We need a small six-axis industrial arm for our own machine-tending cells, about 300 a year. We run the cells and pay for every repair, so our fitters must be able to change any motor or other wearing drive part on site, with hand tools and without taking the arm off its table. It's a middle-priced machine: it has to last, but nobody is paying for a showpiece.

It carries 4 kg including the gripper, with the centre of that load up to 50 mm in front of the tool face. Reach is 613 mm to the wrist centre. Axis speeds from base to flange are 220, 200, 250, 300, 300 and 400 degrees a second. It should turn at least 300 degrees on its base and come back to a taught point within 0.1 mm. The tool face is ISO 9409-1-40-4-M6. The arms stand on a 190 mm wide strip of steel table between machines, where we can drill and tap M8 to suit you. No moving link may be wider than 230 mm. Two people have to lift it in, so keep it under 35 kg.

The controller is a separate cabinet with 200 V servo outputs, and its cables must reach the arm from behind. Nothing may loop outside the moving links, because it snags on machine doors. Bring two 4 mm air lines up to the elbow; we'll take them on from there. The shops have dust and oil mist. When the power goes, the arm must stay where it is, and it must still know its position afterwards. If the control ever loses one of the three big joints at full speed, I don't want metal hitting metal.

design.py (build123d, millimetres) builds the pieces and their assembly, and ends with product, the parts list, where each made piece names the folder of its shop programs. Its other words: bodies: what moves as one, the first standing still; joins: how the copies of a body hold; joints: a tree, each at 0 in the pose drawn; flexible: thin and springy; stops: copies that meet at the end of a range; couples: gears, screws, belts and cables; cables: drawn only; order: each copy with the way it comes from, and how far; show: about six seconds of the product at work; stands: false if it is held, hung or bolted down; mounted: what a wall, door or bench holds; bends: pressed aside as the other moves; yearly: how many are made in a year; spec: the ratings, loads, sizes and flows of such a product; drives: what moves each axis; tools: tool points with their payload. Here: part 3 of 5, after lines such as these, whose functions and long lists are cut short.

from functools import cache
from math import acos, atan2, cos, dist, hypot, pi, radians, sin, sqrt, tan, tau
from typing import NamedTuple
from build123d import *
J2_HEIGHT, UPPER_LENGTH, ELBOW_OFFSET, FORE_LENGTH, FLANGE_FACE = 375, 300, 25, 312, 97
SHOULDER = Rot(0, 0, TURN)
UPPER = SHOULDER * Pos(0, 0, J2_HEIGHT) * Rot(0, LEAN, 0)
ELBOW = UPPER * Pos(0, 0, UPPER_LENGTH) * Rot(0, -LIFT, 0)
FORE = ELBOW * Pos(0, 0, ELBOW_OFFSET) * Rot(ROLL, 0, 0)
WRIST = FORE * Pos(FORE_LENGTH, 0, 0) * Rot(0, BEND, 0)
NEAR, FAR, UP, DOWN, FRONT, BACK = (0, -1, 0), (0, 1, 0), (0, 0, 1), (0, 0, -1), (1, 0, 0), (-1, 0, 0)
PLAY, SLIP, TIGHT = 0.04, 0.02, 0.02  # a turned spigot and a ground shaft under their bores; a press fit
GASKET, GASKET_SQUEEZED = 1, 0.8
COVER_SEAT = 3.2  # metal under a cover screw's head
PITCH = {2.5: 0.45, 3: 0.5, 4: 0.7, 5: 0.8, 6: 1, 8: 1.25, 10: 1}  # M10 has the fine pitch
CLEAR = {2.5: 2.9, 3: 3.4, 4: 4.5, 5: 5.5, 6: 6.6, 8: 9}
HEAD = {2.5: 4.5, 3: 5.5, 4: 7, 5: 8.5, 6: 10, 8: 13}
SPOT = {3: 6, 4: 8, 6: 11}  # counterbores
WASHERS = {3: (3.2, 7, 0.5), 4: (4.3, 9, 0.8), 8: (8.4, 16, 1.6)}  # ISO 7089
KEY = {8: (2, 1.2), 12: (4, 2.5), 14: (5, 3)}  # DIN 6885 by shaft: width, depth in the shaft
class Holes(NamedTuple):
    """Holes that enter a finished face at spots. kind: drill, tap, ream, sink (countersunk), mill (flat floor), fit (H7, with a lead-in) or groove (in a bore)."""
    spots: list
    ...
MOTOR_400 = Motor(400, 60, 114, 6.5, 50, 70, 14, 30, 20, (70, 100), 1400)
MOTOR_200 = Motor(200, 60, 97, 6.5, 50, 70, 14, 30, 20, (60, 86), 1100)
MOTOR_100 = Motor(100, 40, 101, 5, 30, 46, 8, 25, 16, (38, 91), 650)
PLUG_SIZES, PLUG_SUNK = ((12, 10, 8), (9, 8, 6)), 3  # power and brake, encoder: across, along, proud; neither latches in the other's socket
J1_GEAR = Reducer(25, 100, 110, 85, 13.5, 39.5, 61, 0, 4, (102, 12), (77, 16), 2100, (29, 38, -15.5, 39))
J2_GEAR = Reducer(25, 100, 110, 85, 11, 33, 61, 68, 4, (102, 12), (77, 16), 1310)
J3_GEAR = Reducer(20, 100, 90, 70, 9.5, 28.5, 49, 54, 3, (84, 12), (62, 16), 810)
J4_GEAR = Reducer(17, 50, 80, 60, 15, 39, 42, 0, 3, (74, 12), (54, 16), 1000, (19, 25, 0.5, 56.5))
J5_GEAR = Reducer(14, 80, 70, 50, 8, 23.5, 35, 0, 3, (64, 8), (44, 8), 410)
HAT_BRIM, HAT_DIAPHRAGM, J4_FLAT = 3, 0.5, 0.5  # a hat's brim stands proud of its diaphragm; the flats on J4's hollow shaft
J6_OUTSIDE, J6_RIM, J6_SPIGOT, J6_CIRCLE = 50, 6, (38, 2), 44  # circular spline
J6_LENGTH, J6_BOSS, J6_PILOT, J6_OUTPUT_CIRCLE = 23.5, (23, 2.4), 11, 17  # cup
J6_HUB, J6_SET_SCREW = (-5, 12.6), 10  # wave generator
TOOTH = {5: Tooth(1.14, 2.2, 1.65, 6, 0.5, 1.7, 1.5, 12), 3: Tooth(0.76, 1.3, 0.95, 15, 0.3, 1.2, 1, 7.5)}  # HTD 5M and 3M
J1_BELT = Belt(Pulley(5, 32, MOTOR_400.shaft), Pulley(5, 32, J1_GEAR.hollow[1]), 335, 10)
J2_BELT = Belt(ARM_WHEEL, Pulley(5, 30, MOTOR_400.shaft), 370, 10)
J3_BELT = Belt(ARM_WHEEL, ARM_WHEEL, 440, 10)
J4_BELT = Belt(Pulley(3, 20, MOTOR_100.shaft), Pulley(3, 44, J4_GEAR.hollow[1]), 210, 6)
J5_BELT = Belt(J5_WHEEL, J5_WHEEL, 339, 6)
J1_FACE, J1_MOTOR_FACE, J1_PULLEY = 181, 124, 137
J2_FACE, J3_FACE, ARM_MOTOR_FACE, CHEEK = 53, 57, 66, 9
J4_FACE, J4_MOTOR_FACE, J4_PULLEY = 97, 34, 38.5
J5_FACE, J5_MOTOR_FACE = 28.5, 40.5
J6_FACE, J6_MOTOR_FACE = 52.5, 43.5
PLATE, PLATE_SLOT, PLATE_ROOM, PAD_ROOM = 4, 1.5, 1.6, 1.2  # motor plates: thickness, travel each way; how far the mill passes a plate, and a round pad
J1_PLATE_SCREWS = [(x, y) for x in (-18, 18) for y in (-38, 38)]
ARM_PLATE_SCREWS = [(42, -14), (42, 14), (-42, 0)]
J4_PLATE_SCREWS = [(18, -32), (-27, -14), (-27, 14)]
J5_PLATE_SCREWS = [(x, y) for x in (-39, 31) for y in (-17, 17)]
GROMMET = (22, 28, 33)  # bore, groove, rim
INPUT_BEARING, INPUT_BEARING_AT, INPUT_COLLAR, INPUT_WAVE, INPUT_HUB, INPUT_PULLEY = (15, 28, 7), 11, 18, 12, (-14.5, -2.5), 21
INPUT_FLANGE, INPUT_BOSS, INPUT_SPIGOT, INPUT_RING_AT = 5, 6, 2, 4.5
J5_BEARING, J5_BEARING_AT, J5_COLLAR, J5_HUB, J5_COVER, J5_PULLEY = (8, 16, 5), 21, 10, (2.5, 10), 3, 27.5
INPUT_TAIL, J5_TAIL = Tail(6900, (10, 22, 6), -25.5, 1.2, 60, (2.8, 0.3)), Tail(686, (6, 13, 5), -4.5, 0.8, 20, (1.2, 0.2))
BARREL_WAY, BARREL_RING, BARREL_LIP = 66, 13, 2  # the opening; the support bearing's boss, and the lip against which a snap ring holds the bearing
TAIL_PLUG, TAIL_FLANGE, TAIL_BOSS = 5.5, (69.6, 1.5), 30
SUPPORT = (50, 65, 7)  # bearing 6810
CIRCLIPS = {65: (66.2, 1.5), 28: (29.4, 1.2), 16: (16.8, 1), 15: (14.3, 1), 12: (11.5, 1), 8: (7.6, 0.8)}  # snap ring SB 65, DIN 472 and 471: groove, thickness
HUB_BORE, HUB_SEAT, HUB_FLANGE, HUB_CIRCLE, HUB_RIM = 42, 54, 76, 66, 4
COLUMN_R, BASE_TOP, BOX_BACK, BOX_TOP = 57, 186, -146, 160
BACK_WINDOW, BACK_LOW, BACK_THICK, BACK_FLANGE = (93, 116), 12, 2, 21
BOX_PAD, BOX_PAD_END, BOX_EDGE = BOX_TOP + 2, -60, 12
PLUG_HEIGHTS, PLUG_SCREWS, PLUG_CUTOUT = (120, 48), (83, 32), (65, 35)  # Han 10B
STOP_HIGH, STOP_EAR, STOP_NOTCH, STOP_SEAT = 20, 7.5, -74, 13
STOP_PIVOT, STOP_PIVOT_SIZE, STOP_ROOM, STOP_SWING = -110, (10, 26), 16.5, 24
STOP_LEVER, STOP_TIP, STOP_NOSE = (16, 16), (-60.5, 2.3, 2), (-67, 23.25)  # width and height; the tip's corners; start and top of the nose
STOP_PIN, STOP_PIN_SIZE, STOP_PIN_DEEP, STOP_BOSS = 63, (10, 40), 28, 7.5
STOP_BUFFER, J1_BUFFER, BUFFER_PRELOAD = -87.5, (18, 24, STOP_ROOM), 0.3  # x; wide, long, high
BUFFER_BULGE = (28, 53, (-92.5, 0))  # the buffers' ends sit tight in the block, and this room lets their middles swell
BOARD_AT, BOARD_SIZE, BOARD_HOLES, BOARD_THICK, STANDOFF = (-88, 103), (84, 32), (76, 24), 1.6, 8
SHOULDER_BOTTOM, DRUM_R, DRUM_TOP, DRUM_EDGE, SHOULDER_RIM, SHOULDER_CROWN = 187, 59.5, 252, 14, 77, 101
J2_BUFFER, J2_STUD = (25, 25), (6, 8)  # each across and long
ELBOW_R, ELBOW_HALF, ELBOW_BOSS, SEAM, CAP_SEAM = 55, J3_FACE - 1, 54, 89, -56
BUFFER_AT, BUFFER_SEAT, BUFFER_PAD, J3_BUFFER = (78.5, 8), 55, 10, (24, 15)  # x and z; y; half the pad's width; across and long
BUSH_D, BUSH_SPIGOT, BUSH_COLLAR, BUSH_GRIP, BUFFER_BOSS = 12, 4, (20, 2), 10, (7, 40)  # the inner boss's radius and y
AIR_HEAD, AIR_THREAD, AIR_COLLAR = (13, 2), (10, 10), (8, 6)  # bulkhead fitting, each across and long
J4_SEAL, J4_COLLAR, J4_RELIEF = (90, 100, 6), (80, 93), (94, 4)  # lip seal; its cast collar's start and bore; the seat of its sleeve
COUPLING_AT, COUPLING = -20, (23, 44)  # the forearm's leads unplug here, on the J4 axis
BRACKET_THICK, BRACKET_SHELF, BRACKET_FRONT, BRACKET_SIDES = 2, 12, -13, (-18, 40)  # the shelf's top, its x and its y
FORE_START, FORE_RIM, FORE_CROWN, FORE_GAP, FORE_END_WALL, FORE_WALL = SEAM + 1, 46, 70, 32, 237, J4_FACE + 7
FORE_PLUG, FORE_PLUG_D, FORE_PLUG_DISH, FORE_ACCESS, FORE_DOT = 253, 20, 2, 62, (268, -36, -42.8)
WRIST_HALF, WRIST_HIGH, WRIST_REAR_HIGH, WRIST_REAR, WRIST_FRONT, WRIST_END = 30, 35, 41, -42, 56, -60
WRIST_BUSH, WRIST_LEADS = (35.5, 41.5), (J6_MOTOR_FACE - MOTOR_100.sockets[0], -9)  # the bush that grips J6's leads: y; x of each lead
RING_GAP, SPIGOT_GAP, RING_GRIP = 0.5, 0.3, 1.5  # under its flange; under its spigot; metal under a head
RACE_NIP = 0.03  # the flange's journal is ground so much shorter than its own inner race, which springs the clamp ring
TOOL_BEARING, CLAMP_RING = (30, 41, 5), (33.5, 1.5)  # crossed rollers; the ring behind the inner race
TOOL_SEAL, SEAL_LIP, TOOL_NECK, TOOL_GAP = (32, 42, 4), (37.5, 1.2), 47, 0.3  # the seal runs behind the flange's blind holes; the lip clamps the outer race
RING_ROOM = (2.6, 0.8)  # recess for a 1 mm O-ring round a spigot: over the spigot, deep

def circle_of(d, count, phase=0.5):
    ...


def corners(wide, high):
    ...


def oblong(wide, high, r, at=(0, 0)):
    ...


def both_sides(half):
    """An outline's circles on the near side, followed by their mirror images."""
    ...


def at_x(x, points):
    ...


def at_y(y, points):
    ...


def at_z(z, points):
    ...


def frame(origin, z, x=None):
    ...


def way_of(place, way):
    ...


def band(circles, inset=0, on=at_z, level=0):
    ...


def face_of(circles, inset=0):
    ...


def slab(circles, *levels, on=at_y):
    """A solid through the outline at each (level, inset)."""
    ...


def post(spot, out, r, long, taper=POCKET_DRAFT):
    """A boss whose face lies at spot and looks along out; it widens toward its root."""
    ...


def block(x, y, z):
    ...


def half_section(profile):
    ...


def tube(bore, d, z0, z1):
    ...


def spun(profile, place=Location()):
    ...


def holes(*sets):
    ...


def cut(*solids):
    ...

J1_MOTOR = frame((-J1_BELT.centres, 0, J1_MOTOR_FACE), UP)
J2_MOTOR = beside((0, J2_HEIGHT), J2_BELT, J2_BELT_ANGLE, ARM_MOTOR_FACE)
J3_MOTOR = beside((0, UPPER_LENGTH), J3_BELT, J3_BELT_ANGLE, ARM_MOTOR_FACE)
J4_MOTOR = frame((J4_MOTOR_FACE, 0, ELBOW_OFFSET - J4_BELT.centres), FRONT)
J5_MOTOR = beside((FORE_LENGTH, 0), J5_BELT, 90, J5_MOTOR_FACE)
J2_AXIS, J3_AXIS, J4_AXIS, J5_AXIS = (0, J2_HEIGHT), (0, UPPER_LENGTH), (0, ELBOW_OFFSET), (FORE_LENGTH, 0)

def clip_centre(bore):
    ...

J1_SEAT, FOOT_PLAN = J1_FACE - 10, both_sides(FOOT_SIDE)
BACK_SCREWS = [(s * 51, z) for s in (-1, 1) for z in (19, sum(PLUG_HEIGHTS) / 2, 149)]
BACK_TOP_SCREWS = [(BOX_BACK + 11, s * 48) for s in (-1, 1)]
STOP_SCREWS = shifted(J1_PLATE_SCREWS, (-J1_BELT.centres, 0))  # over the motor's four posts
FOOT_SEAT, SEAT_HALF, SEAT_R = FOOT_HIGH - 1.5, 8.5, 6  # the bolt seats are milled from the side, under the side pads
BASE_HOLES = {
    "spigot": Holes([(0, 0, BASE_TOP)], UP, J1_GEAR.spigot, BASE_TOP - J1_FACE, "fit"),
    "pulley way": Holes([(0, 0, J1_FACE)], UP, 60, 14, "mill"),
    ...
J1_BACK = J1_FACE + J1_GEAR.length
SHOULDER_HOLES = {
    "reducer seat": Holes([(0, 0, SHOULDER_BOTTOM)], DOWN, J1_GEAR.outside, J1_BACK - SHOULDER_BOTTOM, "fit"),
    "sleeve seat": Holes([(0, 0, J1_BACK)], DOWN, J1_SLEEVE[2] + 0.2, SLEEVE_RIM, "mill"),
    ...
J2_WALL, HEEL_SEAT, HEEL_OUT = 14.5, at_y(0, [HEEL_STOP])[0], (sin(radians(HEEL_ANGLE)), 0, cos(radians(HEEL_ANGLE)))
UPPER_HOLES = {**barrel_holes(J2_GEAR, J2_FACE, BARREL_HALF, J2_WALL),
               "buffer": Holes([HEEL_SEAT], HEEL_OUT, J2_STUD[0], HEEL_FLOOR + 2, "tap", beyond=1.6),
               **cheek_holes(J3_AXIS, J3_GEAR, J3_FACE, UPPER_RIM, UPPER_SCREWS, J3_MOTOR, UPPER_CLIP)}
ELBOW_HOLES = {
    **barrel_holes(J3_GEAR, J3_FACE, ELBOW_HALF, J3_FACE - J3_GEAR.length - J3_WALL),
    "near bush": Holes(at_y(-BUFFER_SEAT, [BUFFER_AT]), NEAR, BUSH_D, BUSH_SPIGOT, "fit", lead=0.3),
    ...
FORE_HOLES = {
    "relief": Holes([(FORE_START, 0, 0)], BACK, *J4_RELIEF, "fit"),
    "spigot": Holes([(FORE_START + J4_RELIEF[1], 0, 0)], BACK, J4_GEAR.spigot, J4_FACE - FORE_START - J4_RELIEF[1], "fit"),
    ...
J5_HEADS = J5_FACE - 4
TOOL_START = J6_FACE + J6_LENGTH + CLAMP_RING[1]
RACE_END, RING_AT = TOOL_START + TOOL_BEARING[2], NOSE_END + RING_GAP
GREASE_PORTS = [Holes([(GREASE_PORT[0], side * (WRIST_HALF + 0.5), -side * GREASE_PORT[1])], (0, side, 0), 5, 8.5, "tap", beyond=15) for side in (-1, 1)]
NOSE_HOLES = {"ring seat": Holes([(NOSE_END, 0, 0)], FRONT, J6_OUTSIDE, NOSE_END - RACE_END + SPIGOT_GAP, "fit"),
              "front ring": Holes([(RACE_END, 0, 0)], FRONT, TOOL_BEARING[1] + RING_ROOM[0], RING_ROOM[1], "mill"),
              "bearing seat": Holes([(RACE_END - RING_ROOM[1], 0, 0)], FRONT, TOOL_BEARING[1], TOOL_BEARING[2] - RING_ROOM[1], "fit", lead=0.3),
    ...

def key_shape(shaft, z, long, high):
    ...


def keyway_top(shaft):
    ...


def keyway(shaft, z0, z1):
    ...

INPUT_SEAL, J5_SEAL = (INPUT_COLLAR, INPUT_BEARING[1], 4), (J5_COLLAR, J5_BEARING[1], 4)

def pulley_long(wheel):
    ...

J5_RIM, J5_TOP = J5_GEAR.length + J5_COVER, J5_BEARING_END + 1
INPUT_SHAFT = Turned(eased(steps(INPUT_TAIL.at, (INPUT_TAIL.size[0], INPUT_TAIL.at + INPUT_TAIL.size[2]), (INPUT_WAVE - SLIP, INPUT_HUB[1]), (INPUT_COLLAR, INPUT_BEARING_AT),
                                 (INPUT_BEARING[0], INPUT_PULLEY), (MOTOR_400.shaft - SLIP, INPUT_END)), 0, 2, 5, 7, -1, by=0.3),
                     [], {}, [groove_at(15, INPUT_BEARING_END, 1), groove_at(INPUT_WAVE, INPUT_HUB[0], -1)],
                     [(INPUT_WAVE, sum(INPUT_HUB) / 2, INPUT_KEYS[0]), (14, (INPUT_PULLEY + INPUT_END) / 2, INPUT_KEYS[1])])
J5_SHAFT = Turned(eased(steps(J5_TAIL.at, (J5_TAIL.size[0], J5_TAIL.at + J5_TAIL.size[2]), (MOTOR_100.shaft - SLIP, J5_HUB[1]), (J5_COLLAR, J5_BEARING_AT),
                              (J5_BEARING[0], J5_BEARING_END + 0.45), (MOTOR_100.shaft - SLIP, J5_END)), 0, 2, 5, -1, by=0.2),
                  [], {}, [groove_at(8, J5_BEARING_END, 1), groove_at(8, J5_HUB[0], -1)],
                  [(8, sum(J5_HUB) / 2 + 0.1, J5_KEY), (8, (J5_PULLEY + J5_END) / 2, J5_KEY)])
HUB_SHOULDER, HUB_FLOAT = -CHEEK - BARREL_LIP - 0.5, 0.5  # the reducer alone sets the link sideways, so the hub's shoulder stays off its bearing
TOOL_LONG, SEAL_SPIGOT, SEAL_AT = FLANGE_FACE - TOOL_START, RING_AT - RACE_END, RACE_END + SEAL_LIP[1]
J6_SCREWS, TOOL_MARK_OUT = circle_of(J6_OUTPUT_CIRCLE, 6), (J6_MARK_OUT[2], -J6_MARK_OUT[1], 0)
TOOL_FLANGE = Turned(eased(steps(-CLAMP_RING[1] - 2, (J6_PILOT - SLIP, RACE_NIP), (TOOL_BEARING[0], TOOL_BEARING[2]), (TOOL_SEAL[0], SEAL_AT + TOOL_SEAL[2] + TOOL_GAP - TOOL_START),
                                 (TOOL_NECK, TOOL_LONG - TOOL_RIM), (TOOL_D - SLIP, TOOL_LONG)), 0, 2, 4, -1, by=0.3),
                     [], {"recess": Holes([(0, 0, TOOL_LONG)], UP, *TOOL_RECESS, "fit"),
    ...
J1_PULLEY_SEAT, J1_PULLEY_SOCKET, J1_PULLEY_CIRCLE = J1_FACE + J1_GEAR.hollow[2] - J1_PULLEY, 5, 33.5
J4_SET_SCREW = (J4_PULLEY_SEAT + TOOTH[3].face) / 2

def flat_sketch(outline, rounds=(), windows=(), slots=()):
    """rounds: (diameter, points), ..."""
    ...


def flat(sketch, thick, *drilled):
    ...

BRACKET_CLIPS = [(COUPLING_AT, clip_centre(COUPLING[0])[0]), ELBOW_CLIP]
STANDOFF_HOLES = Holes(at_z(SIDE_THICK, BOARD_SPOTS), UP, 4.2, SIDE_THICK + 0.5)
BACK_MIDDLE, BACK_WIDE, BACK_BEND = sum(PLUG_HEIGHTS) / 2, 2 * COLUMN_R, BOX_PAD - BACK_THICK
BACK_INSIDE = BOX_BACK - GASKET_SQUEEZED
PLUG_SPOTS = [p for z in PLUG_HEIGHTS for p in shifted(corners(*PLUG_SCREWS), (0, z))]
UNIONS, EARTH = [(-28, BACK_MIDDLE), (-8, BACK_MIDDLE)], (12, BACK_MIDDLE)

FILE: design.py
def make_back_gasket():
    outline = oblong(BACK_WIDE, BACK_BEND - 3 - BACK_LOW, 3, (0, (BACK_BEND - 3 + BACK_LOW) / 2))
    return flat(flat_sketch(outline, [(CLEAR[4], BACK_SCREWS)], [face_of(oblong(*BACK_WINDOW, 5, (0, BACK_MIDDLE)))]), GASKET)


def back_sketch(top):
    """The connector plate up to that height, in (y, z)."""
    with BuildSketch() as sketch:
        with Locations((0, BACK_LOW)):
            Rectangle(BACK_WIDE, top - BACK_LOW, align=(Align.CENTER, Align.MIN))
        fillet(sketch.vertices().group_by(Axis.Y)[0], 3)
        with Locations([(0, z) for z in PLUG_HEIGHTS]):
            RectangleRounded(*PLUG_CUTOUT, 1, mode=Mode.SUBTRACT)
        with Locations(BACK_SCREWS + PLUG_SPOTS + [EARTH]):
            Circle(CLEAR[4] / 2, mode=Mode.SUBTRACT)
        with Locations(UNIONS):
            Circle(5.2, mode=Mode.SUBTRACT)
    return sketch.sketch


def make_connector_plate():
    t, centre = BACK_THICK, BACK_INSIDE + BACK_THICK
    with BuildPart() as plate:
        with BuildSketch(Plane.XZ):
            with Locations((centre, BACK_BEND)):
                Circle(2 * t)
                Circle(t, mode=Mode.SUBTRACT)
                Rectangle(2 * t, 2 * t, align=(Align.MAX, Align.MIN), mode=Mode.INTERSECT)
            with Locations((centre, BOX_PAD)):
                Rectangle(BOX_BACK + BACK_FLANGE - centre, t, align=Align.MIN)
        extrude(amount=BACK_WIDE / 2, both=True)
        extrude(Plane.YZ.offset(BACK_INSIDE) * back_sketch(BACK_BEND), t, dir=BACK)
        holes(Holes(at_z(BOX_PAD + t, BACK_TOP_SCREWS), UP, CLEAR[4], t + 1))
    return plate.part


(STOP_REAR, STOP_SIDE), (STOP_FRONT, _) = STOP_SCREWS[0], STOP_SCREWS[-1]
STOP_PLAN = both_sides([(STOP_PIVOT, 0, 13), (STOP_REAR - STOP_EAR - 7, -17.6, -7), (STOP_REAR, STOP_SIDE, STOP_EAR), (STOP_FRONT, STOP_SIDE, STOP_EAR), (STOP_NOTCH + 7, -22, -7)])
STOP_POCKETS = {"buffers": oblong(J1_BUFFER[0], STOP_LEVER[0] + 2 * (J1_BUFFER[1] - BUFFER_PRELOAD), 4.5, (STOP_BUFFER, 0)),
                "bulge": oblong(*BUFFER_BULGE[:2], 4.5, BUFFER_BULGE[2]),
                "lever": both_sides([(STOP_PIVOT, 0, STOP_LEVER[0] / 2 + 1.5), (STOP_NOTCH + 4, -20, 4.5)])}
STOP_HOLES = {"heads": Holes(at_z(STOP_HIGH, STOP_SCREWS), UP, SPOT[6], STOP_HIGH - STOP_SEAT, "mill"), "screws": Holes(at_z(0, STOP_SCREWS), DOWN, CLEAR[6], STOP_HIGH),
              "pivot": Holes([(STOP_PIVOT, 0, STOP_ROOM)], DOWN, STOP_PIVOT_SIZE[0], STOP_HIGH - STOP_ROOM + 0.5, "ream")}
LEVER_PLAN = both_sides([(STOP_PIVOT, 0, STOP_LEVER[0] / 2), (-79, 5 - STOP_LEVER[0] / 2, 5), (STOP_TIP[0], -STOP_TIP[1], STOP_TIP[2])])
LEVER_HOLE = Holes([(STOP_PIVOT, 0, STOP_LEVER[1])], UP, STOP_PIVOT_SIZE[0] + 0.05, STOP_LEVER[1] + 0.5, "ream")


def make_stop_block():
    with BuildPart() as stop:
        extrude(face_of(STOP_PLAN), STOP_HIGH, dir=UP)
        for plan in STOP_POCKETS.values():
            extrude(face_of(plan), STOP_ROOM, dir=UP, mode=Mode.SUBTRACT)
        holes(*STOP_HOLES.values())
    return stop.part


def make_stop_lever():
    with BuildPart() as lever:
        extrude(face_of(LEVER_PLAN), STOP_NOSE[1], dir=UP)
        cut(block((BOX_BACK, STOP_NOSE[0]), (-20, 20), (STOP_LEVER[1], 30)))
        holes(LEVER_HOLE)
    return lever.part


# ======== Bought pieces, along z ========

def lathed(*profiles, less=(), drilled=()):
    with BuildPart() as part:
        for profile in profiles:
            revolve(half_section(profile), Axis.Z)
        if less:
            cut(*less)
        holes(*drilled)
    return part.part


def plain(z, points, d, deep, out=UP):
    return Holes(at_z(z, points), out, d, deep, "mill")


def tapped(z0, z1, points, d):
    return [{"male": False, "d": d, "pitch": PITCH[d], "from": [x, y, z0], "to": [x, y, z1]} for x, y in points]


def hexagon(af, z0, z1):
    return Solid.extrude(Face(Wire.make_polygon(at_z(z0, circle_of(af / cos(pi / 6), 6)))), (0, 0, z1 - z0))


def screw(standard, d, long):
    r, tip = d / 2, 0.12 * d
    dome = 7 if d == 8 else 0.95 * d
    head, socket, top = {"ISO4762": ([(r, 0), (HEAD[d] / 2, 0), (HEAD[d] / 2, 0.9 * d), (HEAD[d] / 2 - 0.09 * d, d)], 0.78 * d, d),
                         "ISO7380": ([(r, 0), (dome, 0), (dome, 0.08 * d), (0.8 * dome, 0.36 * d), (0.42 * d, 0.55 * d)], 0.63 * d, 0.55 * d),
                         "ISO10642": ([(r, -0.62 * d), (1.12 * d, 0)], 0.63 * d, 0), "ISO4026": ([(r, 0)], 0.5 * d, 0)}[standard]
    return lathed([(0, -long), (r - tip, -long), (r, tip - long), *head, (0, top)], less=[hexagon(socket, top - 0.5 * d, top + 1)])


def washer(bore, d, thick):
    return lathed(tube(bore, d, 0, thick))


def parallel_key(shaft, long):
    with BuildPart() as part:
        add(key_shape(shaft, 0, long, KEY[shaft][0]))
    return part.part


def nut(d, af, high):
    with BuildPart() as part:
        add(hexagon(af, 0, high))
        Hole(d / 2)
    return part.part


def bearing_ring(size, outer):
    bore, d, wide = size
    land = bore + 0.32 * (d - bore)
    if not outer:
        return lathed(tube(bore, land, 0, wide))
    return lathed(tube(d - 0.6 * (d - bore) / 2, d, 0, wide), tube(land + 0.1, d - 0.5, 0.3, wide - 0.3))


def grooved_ring(size, outer):
    """Of a bearing with one sliding ring. The balls, drawn as one ring with the outer race, run in the inner race's groove."""
    (bore, d, wide), race = size, bearing_ring(size, outer)
    ball = round(0.135 * (d - bore), 1)
    with BuildPart() as ring:
        add(race)
        with Locations((0, 0, wide / 2)):
            Torus((bore + d) / 4, ball if outer else ball + 0.05, mode=Mode.ADD if outer else Mode.SUBTRACT)
    return ring.part


def roller_ring(outer):
    """J6's output bearing. The rollers, drawn as one ring with the inner race, run in the outer race's vee."""
    bore, d, wide = TOOL_BEARING
    pitch, z = (bore + d) / 4, wide / 2
    if outer:
        return lathed([(d / 2, 0), (d / 2, wide), (pitch + 0.55, wide), (pitch + 0.55, z + 1), (pitch + 1.55, z), (pitch + 0.55, z - 1), (pitch + 0.55, 0)])
    return lathed([(bore / 2, wide), (bore / 2, 0), (pitch - 0.5, 0), (pitch - 0.5, z - 2), (pitch + 1.5, z), (pitch - 0.5, z + 2), (pitch - 0.5, wide)])


def wave_washer(tail):
    """Three waves; the crests are drawn 0.2 into the outer ring that they press on."""
    (wide, thick), outside = tail.strip, tail.size[1] / 2 - 0.1

    def rim(r):
        return Edge.make_spline([(x, y, (tail.gap + 0.2 - thick) * (1 - cos(tau * k / 8)) / 2) for k, (x, y) in enumerate(circle_of(2 * r, 24, 0))], periodic=True)
    with BuildPart() as part:
        add(Solid.extrude(Face.make_surface_from_curves(rim(outside - wide), rim(outside)), (0, 0, thick)))
    return part.part


def lip_seal(size):
    a, b, wide = size[0] / 2, size[1] / 2, size[2]
    return lathed([(b, 0), (b, wide), (a + 0.6, wide), (a - 0.1, wide / 3), (a + 0.7, 0.3), (a + 1.3, wide - 0.9), (b - 0.8, wide - 0.9), (b - 0.8, 0)])


def circlip(d, gap=2):
    root, thick = CIRCLIPS[d]
    ring = tube(d - 3.2, root, 0, thick) if root > d else tube(root, d + 2.6, 0, thick)
    return lathed(ring, less=[block((0, d), (-gap / 2, gap / 2), (-1, 2))])


def o_ring(bore):
    return Torus(bore / 2 + 0.5, 0.5)


def o_groove(bore, z, way):
    return spun(tube(bore - 0.3, bore + 2.3, z - way, z + way * 0.8))


def motor_section(m, grooved):
    with BuildSketch() as section:
        Rectangle(m.side, m.side)
        Circle(m.circle / 2 + 4.5, mode=Mode.INTERSECT)
        if grooved:
            with Locations(circle_of(m.circle, 4)):
                Circle(4.4, mode=Mode.SUBTRACT)
            with Locations(circle_of(m.circle + 8, 4)):
                Circle(5.5, mode=Mode.SUBTRACT)
    return section.sketch


def motor_ends(m):
    """Where the windings, the brake and the encoder end, behind the face."""
    return [-round(share * m.length) for share in (0.56, 0.8, 1)]


def motor_case(m, which):
    """0: stator with flange; 1: brake; 2: encoder. The sockets face +x."""
    ends = [-m.flange, *motor_ends(m)]
    top, bottom = ends[which], ends[which + 1]
    with BuildPart() as case:
        extrude(Pos(0, 0, bottom) * motor_section(m, True), top - bottom, dir=UP)
        if which == 0:
            extrude(motor_section(m, False), m.flange, dir=DOWN)
            Cylinder(m.pilot / 2 - PLAY / 2, 2.5, align=(Align.CENTER, Align.CENTER, Align.MIN))
            holes(plain(0, circle_of(m.circle, 4), CLEAR[4], m.flange + 1))
            cut(spun(tube(0, 0.5 * m.side + 1, bottom + 6, -9)), spun(tube(0.5 * m.side, 0.8 * m.side - 1, -14, -9)))
        else:
            cut(spun(tube(0, 0.68 * m.side, top - 7, top + 1)))
        cut(spun(tube(0, m.shaft + 0.1, ends[2] - 8, 4)), *[block((m.side / 2 - PLUG_SUNK, m.side), (-a / 2, a / 2), (-z - b / 2, -z + b / 2)) for z, (a, b, _) in zip(m.sockets, PLUG_SIZES)])
    return case.part


def motor_rotor(m):
    stator, brake, _ = motor_ends(m)
    return lathed(tube(0, m.shaft - SLIP, brake - 6, m.shaft_length), tube(0, 0.5 * m.side, stator + 6.1, -9.1), tube(0, 0.62 * m.side, stator - 5, stator - 2),
                  tube(0, 0.55 * m.side, brake - 4.5, brake - 3.5), less=[key_shape(m.shaft, m.shaft_length - 2 - m.key / 2, m.key, 6)])


def motor_plug(across, along, proud):
    with BuildPart() as plug:
        Box(PLUG_SUNK + proud, across + 2 * TIGHT, along + 2 * TIGHT, align=(Align.MIN, Align.CENTER, Align.CENTER))
        chamfer(plug.faces().sort_by(Axis.X)[-1].edges(), 1)
    return plug.part


def gear_sizes(g):
    """Radius of the flexspline's bore, z of the hat's inner face, z of the rollers, depth of the covers."""
    cover = 5 if g.hollow else 0
    hat = g.length - cover - (2 if g.hollow else HAT_BRIM)
    return g.wave / 2 + 0.05, hat, (g.nose + hat) / 2, cover


def gear_o_rings(g):
    """Bores of the rings in the circular spline's face and in the hat's."""
    return round(((g.pilot or g.wave + 1.5) + g.inner[0] - CLEAR[g.screw]) / 2 - 1), g.spigot + 3


def spline_threads(g):
    return g.nose - (1 if g.size > 14 else 2), gear_sizes(g)[1] - 0.6


def circular_spline(g):
    """With the crossed-roller bearing's inner ring."""
    r, hat, rollers, cover = gear_sizes(g)
    out, (start, end) = g.spigot / 2 - PLAY / 2, spline_threads(g)
    ring = [(r + 0.7, 0), (out - 0.4, 0), (out, 0.4), (out, rollers - 3), (out + 3, rollers), (out, rollers + 3), (out, hat - 0.5), (r + 0.7, hat - 0.5)]
    less = [] if g.hollow else [o_groove(gear_o_rings(g)[0], 0, 1), *[spun(tube(0, g.pilot, -1, INPUT_SPIGOT + 0.3))] * bool(g.pilot)]
    return lathed(ring, *[tube(g.hollow[1] + 0.1, 2 * r + 2, 0, cover) for _ in g.hollow[:1]], less=less,
                  drilled=[plain(0, circle_of(*g.inner), g.screw, end + 1, DOWN), plain(0, circle_of(*g.inner), CLEAR[g.screw], start, DOWN)])


def flexspline(g):
    """With the crossed-roller bearing's outer ring."""
    r, hat, rollers, cover = gear_sizes(g)
    bore, out = g.spigot / 2 + 0.05, g.outside / 2 - PLAY / 2
    section = [(r, cover + 2.5), (r + 0.6, cover + 2.5), (r + 0.6, hat), (bore, hat), (bore, rollers + 3), (bore + 3, rollers), (bore, rollers - 3), (bore, g.nose), (out, g.nose),
               (out, g.length - 0.4), (out - 0.4, g.length)]
    section += [(r, g.length)] if g.hollow else [(g.spigot / 2, g.length), (g.spigot / 2, hat + HAT_DIAPHRAGM), (r, hat + HAT_DIAPHRAGM)]
    return lathed(section, *[tube(g.hollow[1] + 0.1, 2 * r + 1, g.length - cover, g.length) for _ in g.hollow[:1]], less=[] if g.hollow else [o_groove(gear_o_rings(g)[1], g.length, -1)],
                  drilled=[plain(g.length, circle_of(*g.outer, 0.5 * (g.size > 14)), CLEAR[g.screw], g.length)])


def cam(g, bore, z0, z1):
    """The elliptical cam in its thin ball bearing, drawn round."""
    r = g.wave / 2
    return [(bore / 2, z0), (r - 4.5, z0), (r - 4.5, z0 + 1), (r - 1, z0 + 1), (r - 1, z0), (r, z0), (r, z1), (r - 1, z1), (r - 1, z1 - 1), (r - 4.5, z1 - 1), (r - 4.5, z1), (bore / 2, z1)]


def wave_generator(g):
    if g.hollow:
        bore, d, z0, z1 = g.hollow
        return lathed(tube(bore, d - SLIP, z0, z1), cam(g, d - 1, 7.5, 15), tube(d - 1, d + 4, 5.1, g.length - 5.1),
                      less=[Rot(0, 0, a) * block((d / 2 - J4_FLAT, d), (-5, 5), (z1 - 6, z1 + 1)) for a in (0, -90) if g is J4_GEAR],
                      drilled=[plain(z0, circle_of(J1_PULLEY_CIRCLE, 4), 3, 9, DOWN)] * (g is J1_GEAR))
    if g is J5_GEAR:
        return lathed(cam(g, 12, 2.5, 8.5), tube(8, 16, *J5_HUB), less=[keyway(8, 0, 20)])
    return lathed(cam(g, INPUT_WAVE + 1, 2.5, g.nose), tube(INPUT_WAVE, 24, -INPUT_HUB[1], -INPUT_HUB[0]), less=[keyway(INPUT_WAVE, 0, 20)])


def j6_spline():
    out, (spigot, high) = J6_OUTSIDE / 2 - SLIP / 2, J6_SPIGOT
    inner = spigot / 2 - SLIP / 2
    return lathed([(18.25, 0), (out - 0.3, 0), (out, 0.3), (out, J6_RIM), (inner, J6_RIM), (inner, J6_RIM + high - 0.3), (inner - 0.3, J6_RIM + high), (18.25, J6_RIM + high)],
                  drilled=[plain(J6_RIM, circle_of(J6_CIRCLE, 8), CLEAR[3], J6_RIM + 1)])


def j6_cup():
    boss, thick = J6_BOSS
    diaphragm = J6_LENGTH - thick + 0.5
    return lathed(tube(35.1, 36.3, 0.5, diaphragm), tube(boss, 36.3, diaphragm, diaphragm + HAT_DIAPHRAGM), tube(J6_PILOT, boss, J6_LENGTH - thick, J6_LENGTH),
                  drilled=[plain(J6_LENGTH, J6_SCREWS, CLEAR[4], thick + 1)])


def j6_wave():
    return lathed(cam(J5_GEAR, 9, 0.5, 6.5), tube(8, 18, *J6_HUB), less=[keyway(8, -10, 20)], drilled=[Holes([(9, 0, J6_SET_SCREW)], FRONT, 3, 5, "mill")])


def belt_shape(belt):
    """From the motor's pulley at the origin to the driven one on +x; its teeth are left undrawn."""
    wheels = [(0, 0, belt.motor.radius + 0.02), (belt.centres, 0, belt.driven.radius + 0.02)]
    with BuildPart() as part:
        with BuildSketch():
            add(face_of(wheels, -TOOTH[belt.pitch].back))
            add(face_of(wheels), mode=Mode.SUBTRACT)
        extrude(amount=belt.width / 2, both=True)
    return part.part


def cable_clip(bore):
    x, z = clip_centre(bore)
    with BuildPart() as clip:
        with BuildSketch(Plane.XZ):
            with Locations((-5, 0)):
                Rectangle(x + 4, 2, align=Align.MIN)
            with Locations((x, z)):
                Circle(z)
                Circle(bore / 2, mode=Mode.SUBTRACT)
        extrude(amount=5, both=True)
        holes(plain(2, [(0, 0)], CLEAR[4], 3))
    return clip.part


HOOD_BASE, HOOD_TOP, HOOD_GLAND, HOOD_SIZE, TRUNK_D = 29, 101, 132, (43, 73), 14
LATCH_PIVOT, LATCH_THICK = (20, 16), 1.5


def plug_housing():
    with BuildPart() as housing:
        extrude(face_of(oblong(HOOD_SIZE[0], 93, 3)), 4, dir=UP)
        extrude(face_of(oblong(*HOOD_SIZE, 4)), HOOD_BASE, dir=UP)
        for side in (-1, 1):
            rivet = spun([(0, 0), (2.5, 0), (2.5, LATCH_THICK), (4, LATCH_THICK), (3, LATCH_THICK + 1.5), (0, LATCH_THICK + 1.5)])
            add(frame((side * HOOD_SIZE[0] / 2, *LATCH_PIVOT), (side, 0, 0)) * rivet)
        extrude(face_of(oblong(*PLUG_CUTOUT[::-1], 1)), HOOD_BASE, dir=UP, mode=Mode.SUBTRACT)
        holes(plain(4, corners(*PLUG_SCREWS[::-1]), CLEAR[4], 5))
    return housing.part


def plug_insert(side):
    """Both halves, mated. The coding pins stand on that side, and meet those of the other connector's half before any contact does."""
    with BuildPart() as insert:
        extrude(face_of(oblong(*PLUG_CUTOUT[::-1], 1)), HOOD_BASE + 14, dir=UP)
        extrude(face_of(oblong(32, 62, 1)), 10, dir=DOWN)
        with Locations([(side * 13.5, y, HOOD_BASE + 14) for y in (-28.5, 28.5)]):
            Cylinder(2.5, 4, align=(Align.CENTER, Align.CENTER, Align.MIN))
    return insert.part


def plug_hood():
    with BuildPart() as hood:
        for wall, mode in ((0, Mode.ADD), (3, Mode.SUBTRACT)):
            rows = [(HOOD_BASE, *HOOD_SIZE), (HOOD_BASE + 22, *HOOD_SIZE), (HOOD_TOP - 20, 41, 64), (HOOD_TOP - wall, 36, 38)]
            add(Solid.make_loft([band(oblong(a, b, 4), wall, at_z, z) for z, a, b in rows], ruled=True), mode=mode)
        add([post((side * (HOOD_SIZE[0] / 2 + 4), y, HOOD_BASE + 8), (side, 0, 0), 2.5, 5, 0) for side in (-1, 1) for y in (-13, 13)])
        holes(plain(HOOD_TOP, [(0, 0)], TRUNK_D + 2, 5))
    return hood.part


def plug_gland():
    with BuildPart() as gland:
        revolve(half_section([(0, HOOD_TOP), (12.5, HOOD_TOP), (12.5, HOOD_GLAND - 4), (9.5, HOOD_GLAND), (0, HOOD_GLAND)]), Axis.Z)
        add([hexagon(29, HOOD_TOP, HOOD_TOP + 5), hexagon(29, HOOD_TOP + 14, HOOD_GLAND - 6)])
        holes(plain(HOOD_GLAND, [(0, 0)], TRUNK_D, HOOD_GLAND))
    return gland.part


def plug_lever():
    half, outline = HOOD_SIZE[0] / 2, [(18, 14, 6), (50, 24, 5), (46, 42, 6), (22, 38, 5)]
    with BuildPart() as lever:
        add([slab(outline, (s * half, 0), (s * (half + LATCH_THICK), 0), on=at_x) for s in (-1, 1)])
        add(post((half + 1, 50, 30), FRONT, 3, 2 * half + 2, 0))
        cut(post((half + 2, *LATCH_PIVOT), FRONT, 2.5, 2 * half + 4, 0))
    return lever.part


def push_fitting(thread, long):
    """The thread points to -z; the 4 mm tube enters from +z."""
    with BuildPart() as fitting:
        revolve(half_section(tube(0, thread, -long, 0)), Axis.Z)
        revolve(half_section(tube(0, 8.5, 0, 12)), Axis.Z)
        add(hexagon(thread + 4, 0, 4))
        holes(plain(12, [(0, 0)], 4.2, 9), plain(12, [(0, 0)], 4.2 if thread > 8 else 2.5, 13 + long))
    return fitting.part


def air_port():
    """Screwed in from outside by its hexagon socket; M5 outside, and a 4 mm tube pushes in from below. The air touches no casting."""
    (head, high), (d, long), (collar, more) = AIR_HEAD, AIR_THREAD, AIR_COLLAR
    return lathed(tube(0, head, 0, high), tube(0, d, -long, 0), tube(0, collar, -long - more, -long), less=[hexagon(3, -long, 0)],
                  drilled=[plain(high, [(0, 0)], 5, 7), plain(-long - more, [(0, 0)], 4.2, more + 2, DOWN)])


def coupling():
    """Plug and socket, mated, with a cable clamp at each end."""
    d, long = COUPLING
    return lathed(tube(0, d, 9 - long / 2, long / 2 - 9), tube(0, d - 5, -long / 2, long / 2))


def cable_bush():
    """Slit rubber; its holes are 0.4 under the two leads."""
    long = WRIST_BUSH[1] - WRIST_BUSH[0]
    return lathed(tube(0, HUB_BORE + 0.6, 0, long), drilled=[plain(long, [(x, 0)], d - 0.4, long) for x, d in zip(WRIST_LEADS, (POWER_D, SIGNAL_D))])


def earth_lug():
    with BuildPart() as lug:
        extrude(face_of([(0, 0, 4), (7, 0, 2)]), 0.8, dir=UP)
        add(Solid.make_cylinder(2, 5, Plane((7, 0, 2.2), z_dir=FRONT)))
        holes(plain(0.8, [(0, 0)], 4.3, 1))
    return lug.part


def blanking_plug():
    """Its two ribs stand 0.9 over the cast hole, its head seats above and below it, and a tab pulls it out."""
    r = FORE_ACCESS / 2
    ribs = [(r - 0.3, 0), (r + 0.9, -1), (r + 0.9, -2), (r - 0.3, -2.5), (r + 0.9, -3), (r + 0.9, -4.5), (r, -5)]
    with BuildPart() as plug:
        with BuildSketch():
            Circle(r + 5)
            Rectangle(3 * r, 2 * (FORE_GAP - 3.5), mode=Mode.INTERSECT)
        extrude(amount=2)
        revolve(half_section([(0, 0), *ribs, (r - 3, -5), (r - 3, -2), (0, -2)]), Axis.Z)
        add(block((r - 8, r - 5), (-10, 10), (0, 7)))
    return plug.part


def standoff():
    return lathed(tube(0, STANDOFF_HOLES.d + 2 * TIGHT, 0, STANDOFF), drilled=[plain(STANDOFF, [(0, 0)], 3, 5)])


def grommet():
    bore, groove, rim = GROMMET
    return lathed([(bore / 2, -3), (groove / 2 - 0.5, -3), (groove / 2 + 0.7, 0), (groove / 2, 0), (groove / 2, PLATE), (rim / 2, PLATE), (rim / 2, PLATE + 2), (bore / 2, PLATE + 2)])


def buffer_sleeve():
    """0.3 tight on its bush."""
    (d, long), hole = J3_BUFFER, BUSH_D / 2 - 0.15
    return lathed([(hole, 0), (d / 2, 0), (d / 2, long - 1.5), (d / 2 - 1.5, long), (hole, long)])


def stud_buffer():
    (d, long), (stud_d, stud_long) = J2_BUFFER, J2_STUD
    return lathed([(0, 0), (d / 2, 0), (d / 2, long - 1.5), (d / 2 - 1.5, long), (0, long)], tube(0, stud_d, -stud_long, 0))


def stop_buffer():
    wide, long, high = J1_BUFFER
    return flat(face_of(oblong(wide, long, 4.5)), high)


def dowel(d, long):
    return lathed([(0, 0), (d / 2 - 0.5, 0), (d / 2, 0.5), (d / 2, long - 0.5), (d / 2 - 0.5, long), (0, long)])


# ======== Where every copy sits, and the order in which they go together ========

PLACES, BODIES, JOINS, FASTENERS = {}, {"base": []}, [], {}
HERE, FLIP = Location(), Rot(180, 0, 0)
ANCHOR = 25 - WASHERS[8][2] - FOOT_SEAT  # the foot bolts reach so far into the table
TABLE = Pos(0, 0, ANCHOR)
SCREW_NAMES = {"ISO4762": "Cap screw", "ISO7380": "Button screw", "ISO10642": "Countersunk screw", "ISO4026": "Set screw"}


def copy(piece, body, place):
    PLACES.setdefault(piece, []).append(place)
    name = f"{piece}-{len(PLACES[piece])}"
    BODIES.setdefault(body, []).append(name)
    return name


def last(piece):
    return f"{piece}-{len(PLACES[piece])}"


def step(copies, place, way=UP, travel=60):
    return {"put": copies, "from": way_of(place, way), "travel": travel}


def put(piece, body, place, way=UP, travel=60, press=None):
    name = copy(piece, body, place)
    JOINS.extend([[name, press, "press"]] * bool(press))
    return step([name], place, way, travel)


def group(name, inner, place, way=UP, travel=150):
    return [{"group": name, "steps": inner}, step(["@" + name], place, way, travel)]


def screws(body, link, spots, out, grip, d, long, standard="ISO4762", travel=None):
    """Screws whose heads bear grip away from spots."""
    piece = f"{SCREW_NAMES[standard]} M{d:g}x{long:g}"
    FASTENERS[piece] = (standard, d, long)
    return step([copy(piece, body, link * frame(spot, out) * Pos(0, 0, grip)) for spot in spots], link, out, travel or long + 20)


def screwed(body, link, h, grip, long, standard="ISO4762"):
    return screws(body, link, h.spots, h.out, grip, h.d, long, standard)


def on_washers(body, link, spots, out, grip, d, long):
    """The washers are captive on their screws."""
    washers = [copy(f"Washer M{d}", body, link * frame(spot, out) * Pos(0, 0, grip)) for spot in spots]
    return [step(washers, link, out, 20), screws(body, link, spots, out, grip + WASHERS[d][2], d, long)]


def set_screw(body, place, shaft_r, z, d, long):
    return screws(body, place, [(shaft_r, 0, z)], FRONT, long, d, long, "ISO4026")


def key_top(shaft):
    return keyway_top(shaft) - 0.3


def key(shaft, long, body, place, z):
    wide = KEY[shaft][0]
    return put(f"Key {wide}x{wide}x{long}", body, place * Pos(0, 0, z), FRONT, 20)


def keyed_pulley(piece, wheel, body, place, z, rim_out):
    """z: where the pulley begins on its shaft. The set screw bears on the key, and ends under the groove's root."""
    t, at = TOOTH[wheel.pitch], place * (Pos(0, 0, z) if rim_out else Pos(0, 0, z + pulley_long(wheel)) * FLIP)
    d, long = (4, 6) if wheel.pitch == 5 else (3, 3 if wheel is J4_BELT.motor else 4)
    return [put(piece, body, at, UP if rim_out else DOWN), set_screw(body, at, key_top(wheel.bore), t.face / 2, d, long)]


def motor_parts(axis, m, body, at, way=UP, travel=60):
    parts = [copy(f"{m.watts} W {part}", owner, at) for part, owner in (("stator", body), ("brake", body), ("encoder", body), ("rotor", f"{axis} rotor"))]
    MOTORS[axis] = (parts[0], parts[3], body, at, m)
    return step(parts, at, way, travel)


def motor_plug_on(body, at, m, which, travel=30):
    """0: power and brake; 1: encoder."""
    z = -m.sockets[which]
    case = last(f"{m.watts} W " + ("stator", "brake", "encoder")[sum(z < end for end in motor_ends(m))])
    return put(("Motor plug", "Encoder plug")[which], body, at * Pos(m.side / 2 - PLUG_SUNK, 0, z), FRONT, travel, case)


def motor_screws(body, at, m):
    return screws(body, at, at_z(0, circle_of(m.circle, 4)), DOWN, m.flange, 4, 12 if m.side == 60 else 10, travel=m.length + 10)


def motor_key(axis, at, m):
    return key(m.shaft, m.key, f"{axis} rotor", at, m.shaft_length - 2 - m.key / 2)


def belt_drive(axis, body, place, m, spin, plate, slots, pulley_piece, belt, z, driven, from_behind, *more):
    """A motor on its plate, and its belt. No belt has to cross a rim: one that lies behind its plate is hung on the driven pulley first,
    and the others come in on the motor's pulley and slide over the driven one's open end."""
    at = place * Rot(0, 0, spin)
    inner = [motor_parts(axis, m, body, at), put(plate, body, place), motor_screws(body, at, m), *[motor_plug_on(body, at, m, k) for k in (0, 1)], motor_key(axis, at, m),
             *keyed_pulley(pulley_piece, belt.motor, f"{axis} rotor", at, z, not from_behind), *more]
    out, spots = (DOWN, at_z(0, slots)) if from_behind else (UP, at_z(PLATE, slots))
    band_copy = copy(f"{axis} belt", body, place * Pos(0, 0, z + pulley_long(belt.motor) / 2))
    BELTS[axis], hung = (last(pulley_piece), driven, band_copy), [{"put": [band_copy], "in_place": "wound"}]
    return [*hung * from_behind, *group(f"{axis} motor", inner + hung * (not from_behind), place, out, 170), *on_washers(body, place, spots, out, 0, 4, 12)]


def bearing(size, place, inner_body, outer_body, shaft, housing, way=UP, travel=40):
    """shaft, housing: None where that ring slides."""
    rings = [copy(f"Bearing {size} inner ring", inner_body, place), copy(f"Bearing {size} outer ring", outer_body, place)]
    JOINS.extend([ring, seat, "press"] for ring, seat in zip(rings, (shaft, housing)) if seat)
    return step(rings, place, way, travel)


def gear_rings(axis, g, place, spline_body, hat_body):
    GEARS[axis] = place
    return [copy(f"{axis} circular spline", spline_body, place), copy(f"{axis} flexspline", hat_body, place)]


def gear_o_ring(g, body, place, hat):
    at = place * (Pos(0, 0, g.length - 0.3) if hat else Pos(0, 0, 0.3))
    return put(f"O-ring {gear_o_rings(g)[hat]:g}x1", body, at, UP if hat else DOWN, 20)


def seal_name(size):
    return "Lip seal {}x{}".format(*size)


def input_unit(axis, body, place, housing, shaft, size, bearing_size, at, seal, seal_at):
    """Housing, outer bearing, seal and shaft; all enter from the reducer's side."""
    rotor, (bore, outside, wide) = f"{axis} input", bearing_size
    inner = [put(housing, body, place)]
    shaft_step = put(shaft, rotor, place, DOWN)
    return inner + [bearing(size, place * Pos(0, 0, at), rotor, body, last(shaft), last(housing), DOWN),
                    put(f"Bore circlip {outside}", body, place * Pos(0, 0, at - CIRCLIPS[outside][1]), DOWN, 30),
                    put(seal_name(seal), body, place * Pos(0, 0, seal_at), DOWN, 20, last(housing)), shaft_step,
                    put(f"Shaft circlip {bore}", rotor, place * Pos(0, 0, at + wide), UP, 30)]


def shaft_tail(axis, driven_body, place, shaft, hub_d, hub_end, tail):
    """The circlip behind the wave generator, and the tail bearing."""
    rotor = f"{axis} input"
    return [put(f"Shaft circlip {hub_d}", rotor, place * Pos(0, 0, hub_end - CIRCLIPS[hub_d][1]), DOWN, 30),
            bearing(tail.number, place * Pos(0, 0, tail.at), rotor, driven_body, last(shaft), None, DOWN)]


def preload(body, place, tail):
    return put(f"Wave washer {tail.size[1]}", body, place * Pos(0, 0, tail.at - tail.gap), UP, 30)

def barrel_gear(axis, g, face, fork_body, body, link, h, casting):
    """The support bearing, its snap ring, the tail cover and the reducer, all from the near side, into the barrel that the fork will hold."""
    place, shaft = link * frame((0, -face, 0), FAR), link * frame((0, -face, 0), NEAR)
    seat = link * frame((0, face + CHEEK + HUB_SHOULDER - HUB_FLOAT - SUPPORT[2], 0), FAR)
    support = [bearing(6810, seat, fork_body, body, None, casting, DOWN, 120), put(f"Bore circlip {SUPPORT[1]}", body, seat * Pos(0, 0, -CIRCLIPS[SUPPORT[1]][1]), DOWN, 120)]
    cover = [put(f"{axis} tail cover", body, shaft, press=casting), preload(body, shaft, INPUT_TAIL),
             {"put": [copy(f"O-ring {BARREL_WAY - 2}x1", body, shaft * Pos(0, 0, -g.length - TAIL_PLUG / 2))], "in_place": "opened"}]
    inner = [step(gear_rings(axis, g, place, fork_body, body), place), gear_o_ring(g, body, place, 1), gear_o_ring(g, fork_body, place, 0)]
    return [*support, *group(f"{axis} tail", cover, shaft, UP, 60), *group(f"{axis} reducer", inner, place, DOWN, 60),
            screwed(body, link, h["reducer screws"], g.length - g.nose, 30 if g.screw == 4 else 25)]


def fork_joint(axis, g, face, body, driven_body, link, centre, h, motor_place, m, belt, housing, driven):
    """Hub, input unit, motor and belt, once the barrel is in the fork."""
    rotor, place = f"{axis} input", link * frame((centre[0], -face, centre[1]), NEAR)
    hub = [put("Support hub", body, link * frame((centre[0], face + CHEEK, centre[1]), FAR)), screwed(body, link, h["hub screws"], HUB_RIM, 12, "ISO7380")]
    inner = input_unit(axis, body, place, housing, "Input shaft", 6902, INPUT_BEARING, INPUT_BEARING_AT, INPUT_SEAL, 0.5 - INPUT_SPIGOT)
    inner.append({"put": [copy(f"O-ring {g.pilot - 2}x1", body, place * Pos(0, 0, INPUT_RING_AT))], "in_place": "opened"})
    inner += [key(shaft, long, rotor, place, z) for shaft, z, long in INPUT_SHAFT.keys]
    inner += [put(f"{axis} wave generator", rotor, place * FLIP), *shaft_tail(axis, driven_body, place, "Input shaft", INPUT_WAVE, INPUT_HUB[0], INPUT_TAIL),
              *keyed_pulley(driven, belt.driven, rotor, place, INPUT_PULLEY, False)]
    ring = screws(body, link, h["input screws"].spots, NEAR, INPUT_FLANGE, g.screw, 35 if g.screw == 4 else 30)
    return [*hub, *group(f"{axis} input", inner, place, UP, 70), ring,
            *belt_drive(axis, body, link * motor_place, m, -90, "Arm motor plate", ARM_PLATE_SCREWS, "Arm pulley", belt, face + INPUT_PULLEY - ARM_MOTOR_FACE, last(driven), False)]


def covers(name, gasket_piece, cover, body, link, rim, h):
    found = []
    for side, word in ((-1, "Near"), (1, "Far")):
        way = (0, side, 0)
        found += [put(gasket_piece, body, link * frame((0, side * rim + GASKET * (side > 0), 0), NEAR), (0, 0, -side)),
                  put(f"{word} {name} cover", body, link * Pos(0, side * (rim + GASKET_SQUEEZED), 0), way),
                  screwed(body, link, h[f"{word.lower()} cover"], GASKET_SQUEEZED + COVER_SEAT, 12 if cover.screw == 4 else 10)]
    return found


def clip(bore, body, link, h, toward):
    return [put(f"Cable clip {bore}", body, link * frame(h.spots[0], FAR, toward)), screwed(body, link, h, 2, 8)]


def first_axis():
    place, g = frame((0, 0, J1_FACE), UP), J1_GEAR
    inner = [put("Shoulder", "shoulder", SHOULDER), put("J1 stop pin", "shoulder", SHOULDER * Pos(STOP_PIN, 0, SHOULDER_BOTTOM + STOP_PIN_DEEP - STOP_PIN_SIZE[1]), DOWN, 30, "Shoulder-1"),
             put("J1 sleeve", "shoulder", Pos(0, 0, J1_BACK), DOWN, 130)]
    rings = [copy("J1 circular spline", "base", place), copy("J1 flexspline", "shoulder", SHOULDER * place), copy("J1 wave generator", "J1 input", place)]
    GEARS["J1"] = place
    inner += [step(rings, place, DOWN, 110), screwed("shoulder", SHOULDER, SHOULDER_HOLES["reducer screws"], g.length - g.nose, 35),
              put("J1 hollow pulley", "J1 input", Pos(0, 0, J1_PULLEY), DOWN), screws("J1 input", HERE, at_z(J1_PULLEY, circle_of(J1_PULLEY_CIRCLE, 4)), DOWN, 0, 3, 35)]
    aside = STOP_LEVER[0] / 2 - BUFFER_PRELOAD + J1_BUFFER[1] / 2
    stop = [put("Stop pivot", "base", Pos(STOP_PIVOT, 0, BOX_PAD + STOP_HIGH - STOP_PIVOT_SIZE[1]), UP, 30, "Base-1"), put("Stop lever", "stop lever", Pos(0, 0, BOX_PAD + (STOP_ROOM - STOP_LEVER[1]) / 2)),
            step([copy("J1 buffer", "base", Pos(STOP_BUFFER, side * aside, BOX_PAD)) for side in (-1, 1)], HERE), put("Stop block", "base", Pos(0, 0, BOX_PAD)),
            screwed("base", HERE, BASE_HOLES["stop"], STOP_SEAT, 25)]
    earth = [put("Earth lock washer", "base", EARTH_POST_SEAT, UP, 20), put("Earth lug", "base", EARTH_POST_SEAT * Pos(0, 0, 0.5), UP, 20), screwed("base", HERE, BASE_HOLES["earth"], 1.3, 8)]
    return [put("Base", "base", HERE), *stop, *earth, *group("shoulder", inner, HERE, UP, 80), *on_washers("base", HERE, at_z(J1_SEAT, circle_of(*g.inner)), DOWN, 0, 4, 35),
            *belt_drive("J1", "base", J1_MOTOR, MOTOR_400, 90, "J1 motor plate", J1_PLATE_SCREWS, "J1 motor pulley", J1_BELT, J1_PULLEY - J1_MOTOR_FACE, "J1 hollow pulley-1", True,
                        put("Harness grommet", "base", Pos(0, 0, J1_MOTOR_FACE)))]


def second_axis():
    front = put("J2 buffer", "shoulder", SHOULDER * frame(SHOULDER_HOLES["buffer"].spots[0], UP), UP, 30)
    inner = [put("Upper arm", "upper arm", UPPER), put("J2 buffer", "upper arm", UPPER * frame(HEEL_SEAT, HEEL_OUT, FAR), UP, 30),
             *barrel_gear("J2", J2_GEAR, J2_FACE, "shoulder", "upper arm", UPPER, UPPER_HOLES, "Upper arm-1")]
    PLACES["J2 circular spline"][0] = SHOULDER * frame((0, -J2_FACE, J2_HEIGHT), FAR)
    return [front, *group("upper arm", inner, HERE, UP, 160),
            *fork_joint("J2", J2_GEAR, J2_FACE, "shoulder", "upper arm", SHOULDER, J2_AXIS, SHOULDER_HOLES, J2_MOTOR, MOTOR_400, J2_BELT, "J2 input housing", "J2 pulley")]


def harness_bracket():
    """The coupling's clip lies on the shelf and the harness's under it."""
    inner = [put("Harness bracket", "elbow", ELBOW)]
    for (x, y), z, out, toward in zip(BRACKET_CLIPS, (BRACKET_SHELF, BRACKET_SHELF - BRACKET_THICK), (UP, DOWN), (NEAR, FAR)):
        seat = ELBOW * frame((x, y, z), out, toward)
        inner += [put("Cable clip 23", "elbow", seat), screws("elbow", seat, [(0, 0, 0)], UP, 2, 4, 10), put("Lock nut M4", "elbow", seat * Pos(0, 0, -BRACKET_THICK) * FLIP, UP, 20)]
    inner.append(put("Forearm coupling", "elbow", ELBOW * frame((COUPLING_AT, *J4_AXIS), FRONT), UP, 50))
    JOINS.append(["Forearm coupling-1", "Cable clip 23-1", "clamp"])
    return [*group("bracket", inner, ELBOW, BACK, 80), screwed("elbow", ELBOW, ELBOW_HOLES["bracket"], BRACKET_THICK, 10)]


def elbow_buffer(side):
    h = ELBOW_HOLES[f"{side} buffer"]
    seat = ELBOW * frame(h.spots[0], h.out)
    inner = [put("Buffer bush", "elbow", seat), put("J3 buffer", "elbow", seat * Pos(0, 0, BUSH_COLLAR[1]), UP, 30, last("Buffer bush"))]
    return [*group(f"{side} buffer", inner, seat, UP, 60), screwed("elbow", ELBOW, h, BUSH_GRIP, 25)]


def third_and_fourth_axis():
    h, g, place = ELBOW_HOLES, J4_GEAR, frame((J4_FACE, *J4_AXIS), BACK)
    GEARS["J4"], at = ELBOW * place, ELBOW * frame((J4_PULLEY, *J4_AXIS), FRONT)
    rings = [copy("J4 circular spline", "forearm", FORE * frame((J4_FACE, 0, 0), BACK)), copy("J4 flexspline", "elbow", GEARS["J4"]), copy("J4 wave generator", "J4 input", GEARS["J4"])]
    gear = [step(rings, at), put("J4 hollow pulley", "J4 input", at, DOWN), *[set_screw("J4 input", at * Rot(0, 0, a), g.hollow[1] / 2 - J4_FLAT, J4_SET_SCREW, 3, 4) for a in (0, 90)]]
    inner = [put("Elbow housing", "elbow", ELBOW), step([copy("Push-in fitting", "elbow", ELBOW * frame(spot, UP)) for spot in h["air ports"].spots], ELBOW, UP, 30),
             screws("elbow", ELBOW, h["air heads"].spots, UP, 0, 5, 6, "ISO7380"),
             *barrel_gear("J3", J3_GEAR, J3_FACE, "upper arm", "elbow", ELBOW, h, "Elbow housing-1"),
             *group("J4 reducer", gear, ELBOW, FRONT, 70), screwed("elbow", ELBOW, h["J4 screws"], g.length - g.nose, 30),
             put(seal_name(J4_SEAL), "elbow", ELBOW * frame((SEAM - J4_SEAL[2], *J4_AXIS), FRONT), UP, 20, "Elbow housing-1"),
             *belt_drive("J4", "elbow", ELBOW * J4_MOTOR, MOTOR_100, -90, "J4 motor plate", J4_PLATE_SCREWS, "J4 motor pulley", J4_BELT, J4_PULLEY - J4_MOTOR_FACE, "J4 hollow pulley-1", True),
             *harness_bracket()]
    forearm = [put("Forearm", "forearm", FORE), put("J4 seal sleeve", "forearm", FORE * frame((FORE_START, 0, 0), FRONT), DOWN, 20, "Forearm-1")]
    PLACES["J3 circular spline"][0] = UPPER * frame((0, -J3_FACE, UPPER_LENGTH), FAR)
    return [*group("elbow", inner, UPPER, UP, 170),
            *fork_joint("J3", J3_GEAR, J3_FACE, "upper arm", "elbow", UPPER, J3_AXIS, UPPER_HOLES, J3_MOTOR, MOTOR_200, J3_BELT, "J3 input housing", "Arm pulley"),
            *elbow_buffer("near"), *elbow_buffer("far"),
            put("J4 sleeve", "forearm", FORE * frame((J4_FACE, 0, 0), FRONT), UP, 80), *group("forearm", forearm, FORE, FRONT, 60),
            *on_washers("forearm", FORE, at_x(FORE_WALL, circle_of(*g.inner)), FRONT, 0, 3, 30), put("Blanking plug", "forearm", FORE * frame((FORE_END_WALL, 0, 0), FRONT), UP, 140, "Forearm-1")]


def fifth_axis():
    h, g, place, rotor = FORE_HOLES, J5_GEAR, FORE * frame((FORE_LENGTH, -J5_FACE, 0), NEAR), "J5 input"
    unit = input_unit("J5", "forearm", place, "J5 input housing", "J5 input shaft", 688, J5_BEARING, J5_BEARING_AT, J5_SEAL, J5_HUB[1] + 0.8)
    unit += [key(shaft, long, rotor, place, z) for shaft, z, long in J5_SHAFT.keys]
    unit += [put("J5 wave generator", rotor, place, DOWN), *shaft_tail("J5", "wrist", place, "J5 input shaft", MOTOR_100.shaft, J5_HUB[0], J5_TAIL),
             *keyed_pulley("J5 pulley", J5_BELT.driven, rotor, place, J5_PULLEY, False)]
    gear = [step(gear_rings("J5", g, place, "wrist", "forearm"), place), gear_o_ring(g, "forearm", place, 1), gear_o_ring(g, "wrist", place, 0)]
    PLACES["J5 circular spline"][0] = WRIST * frame((0, -J5_FACE, 0), NEAR)
    return [put("Wrist housing", "wrist", WRIST, FRONT, 110), *group("J5 reducer", gear, place, UP, 50), screws("wrist", WRIST, at_y(-J5_HEADS, circle_of(*g.inner)), FAR, 0, 3, 16),
            preload("wrist", place, J5_TAIL), *group("J5 input", unit, place, UP, 50), *on_washers("forearm", FORE, h["reducer screws"].spots, NEAR, J5_RIM - g.nose, 3, 25),
            *belt_drive("J5", "forearm", FORE * J5_MOTOR, MOTOR_100, 180, "J5 motor plate", J5_PLATE_SCREWS, "J5 pulley", J5_BELT, J5_FACE + J5_PULLEY - J5_MOTOR_FACE, last("J5 pulley"), False)]


def on_j6(x):
    return WRIST * frame((x, 0, 0), FRONT)


def j6_ring(bore, x, way):
    """An O-ring in a recess whose mouth lies at x and looks that way."""
    return put(f"O-ring {bore}x1", "wrist", on_j6(x - way[2] * RING_ROOM[1] / 2), way, 20)


def nose_unit():
    """Flange, seal and bearing go in from the front, cup and circular spline from behind."""
    seal = [put("Seal ring", "wrist", on_j6(RING_AT)), put(seal_name(TOOL_SEAL), "wrist", on_j6(SEAL_AT), UP, 20, "Seal ring-1")]
    output = [put("Tool flange", "flange", on_j6(TOOL_START)), *group("J6 seal", seal, WRIST, BACK, 30),
              bearing(3005, on_j6(TOOL_START), "flange", "wrist", "Tool flange-1", None, DOWN)]
    return [put("Wrist nose", "wrist", WRIST), j6_ring(TOOL_BEARING[1], RACE_END, UP), *group("J6 output", output, WRIST, FRONT, 40), screwed("wrist", WRIST, NOSE_HOLES["ring screws"], RING_GAP + RING_GRIP, 8),
            put("Clamp ring", "flange", on_j6(J6_FACE + RACE_NIP + J6_LENGTH), DOWN),
            step([copy("J6 circular spline", "wrist", on_j6(J6_FACE)), copy("J6 flexspline", "flange", on_j6(J6_FACE + RACE_NIP))], WRIST, BACK),
            screwed("wrist", WRIST, NOSE_HOLES["spline screws"], J6_RIM, 12), screwed("flange", on_j6(TOOL_START), TOOL_FLANGE.holes["cup screws"], CLAMP_RING[1] + J6_BOSS[1], 10),
            j6_ring(J6_OUTSIDE, WRIST_FRONT, DOWN), *[screwed("wrist", WRIST, port, -1, 6, "ISO4026") for port in GREASE_PORTS]]
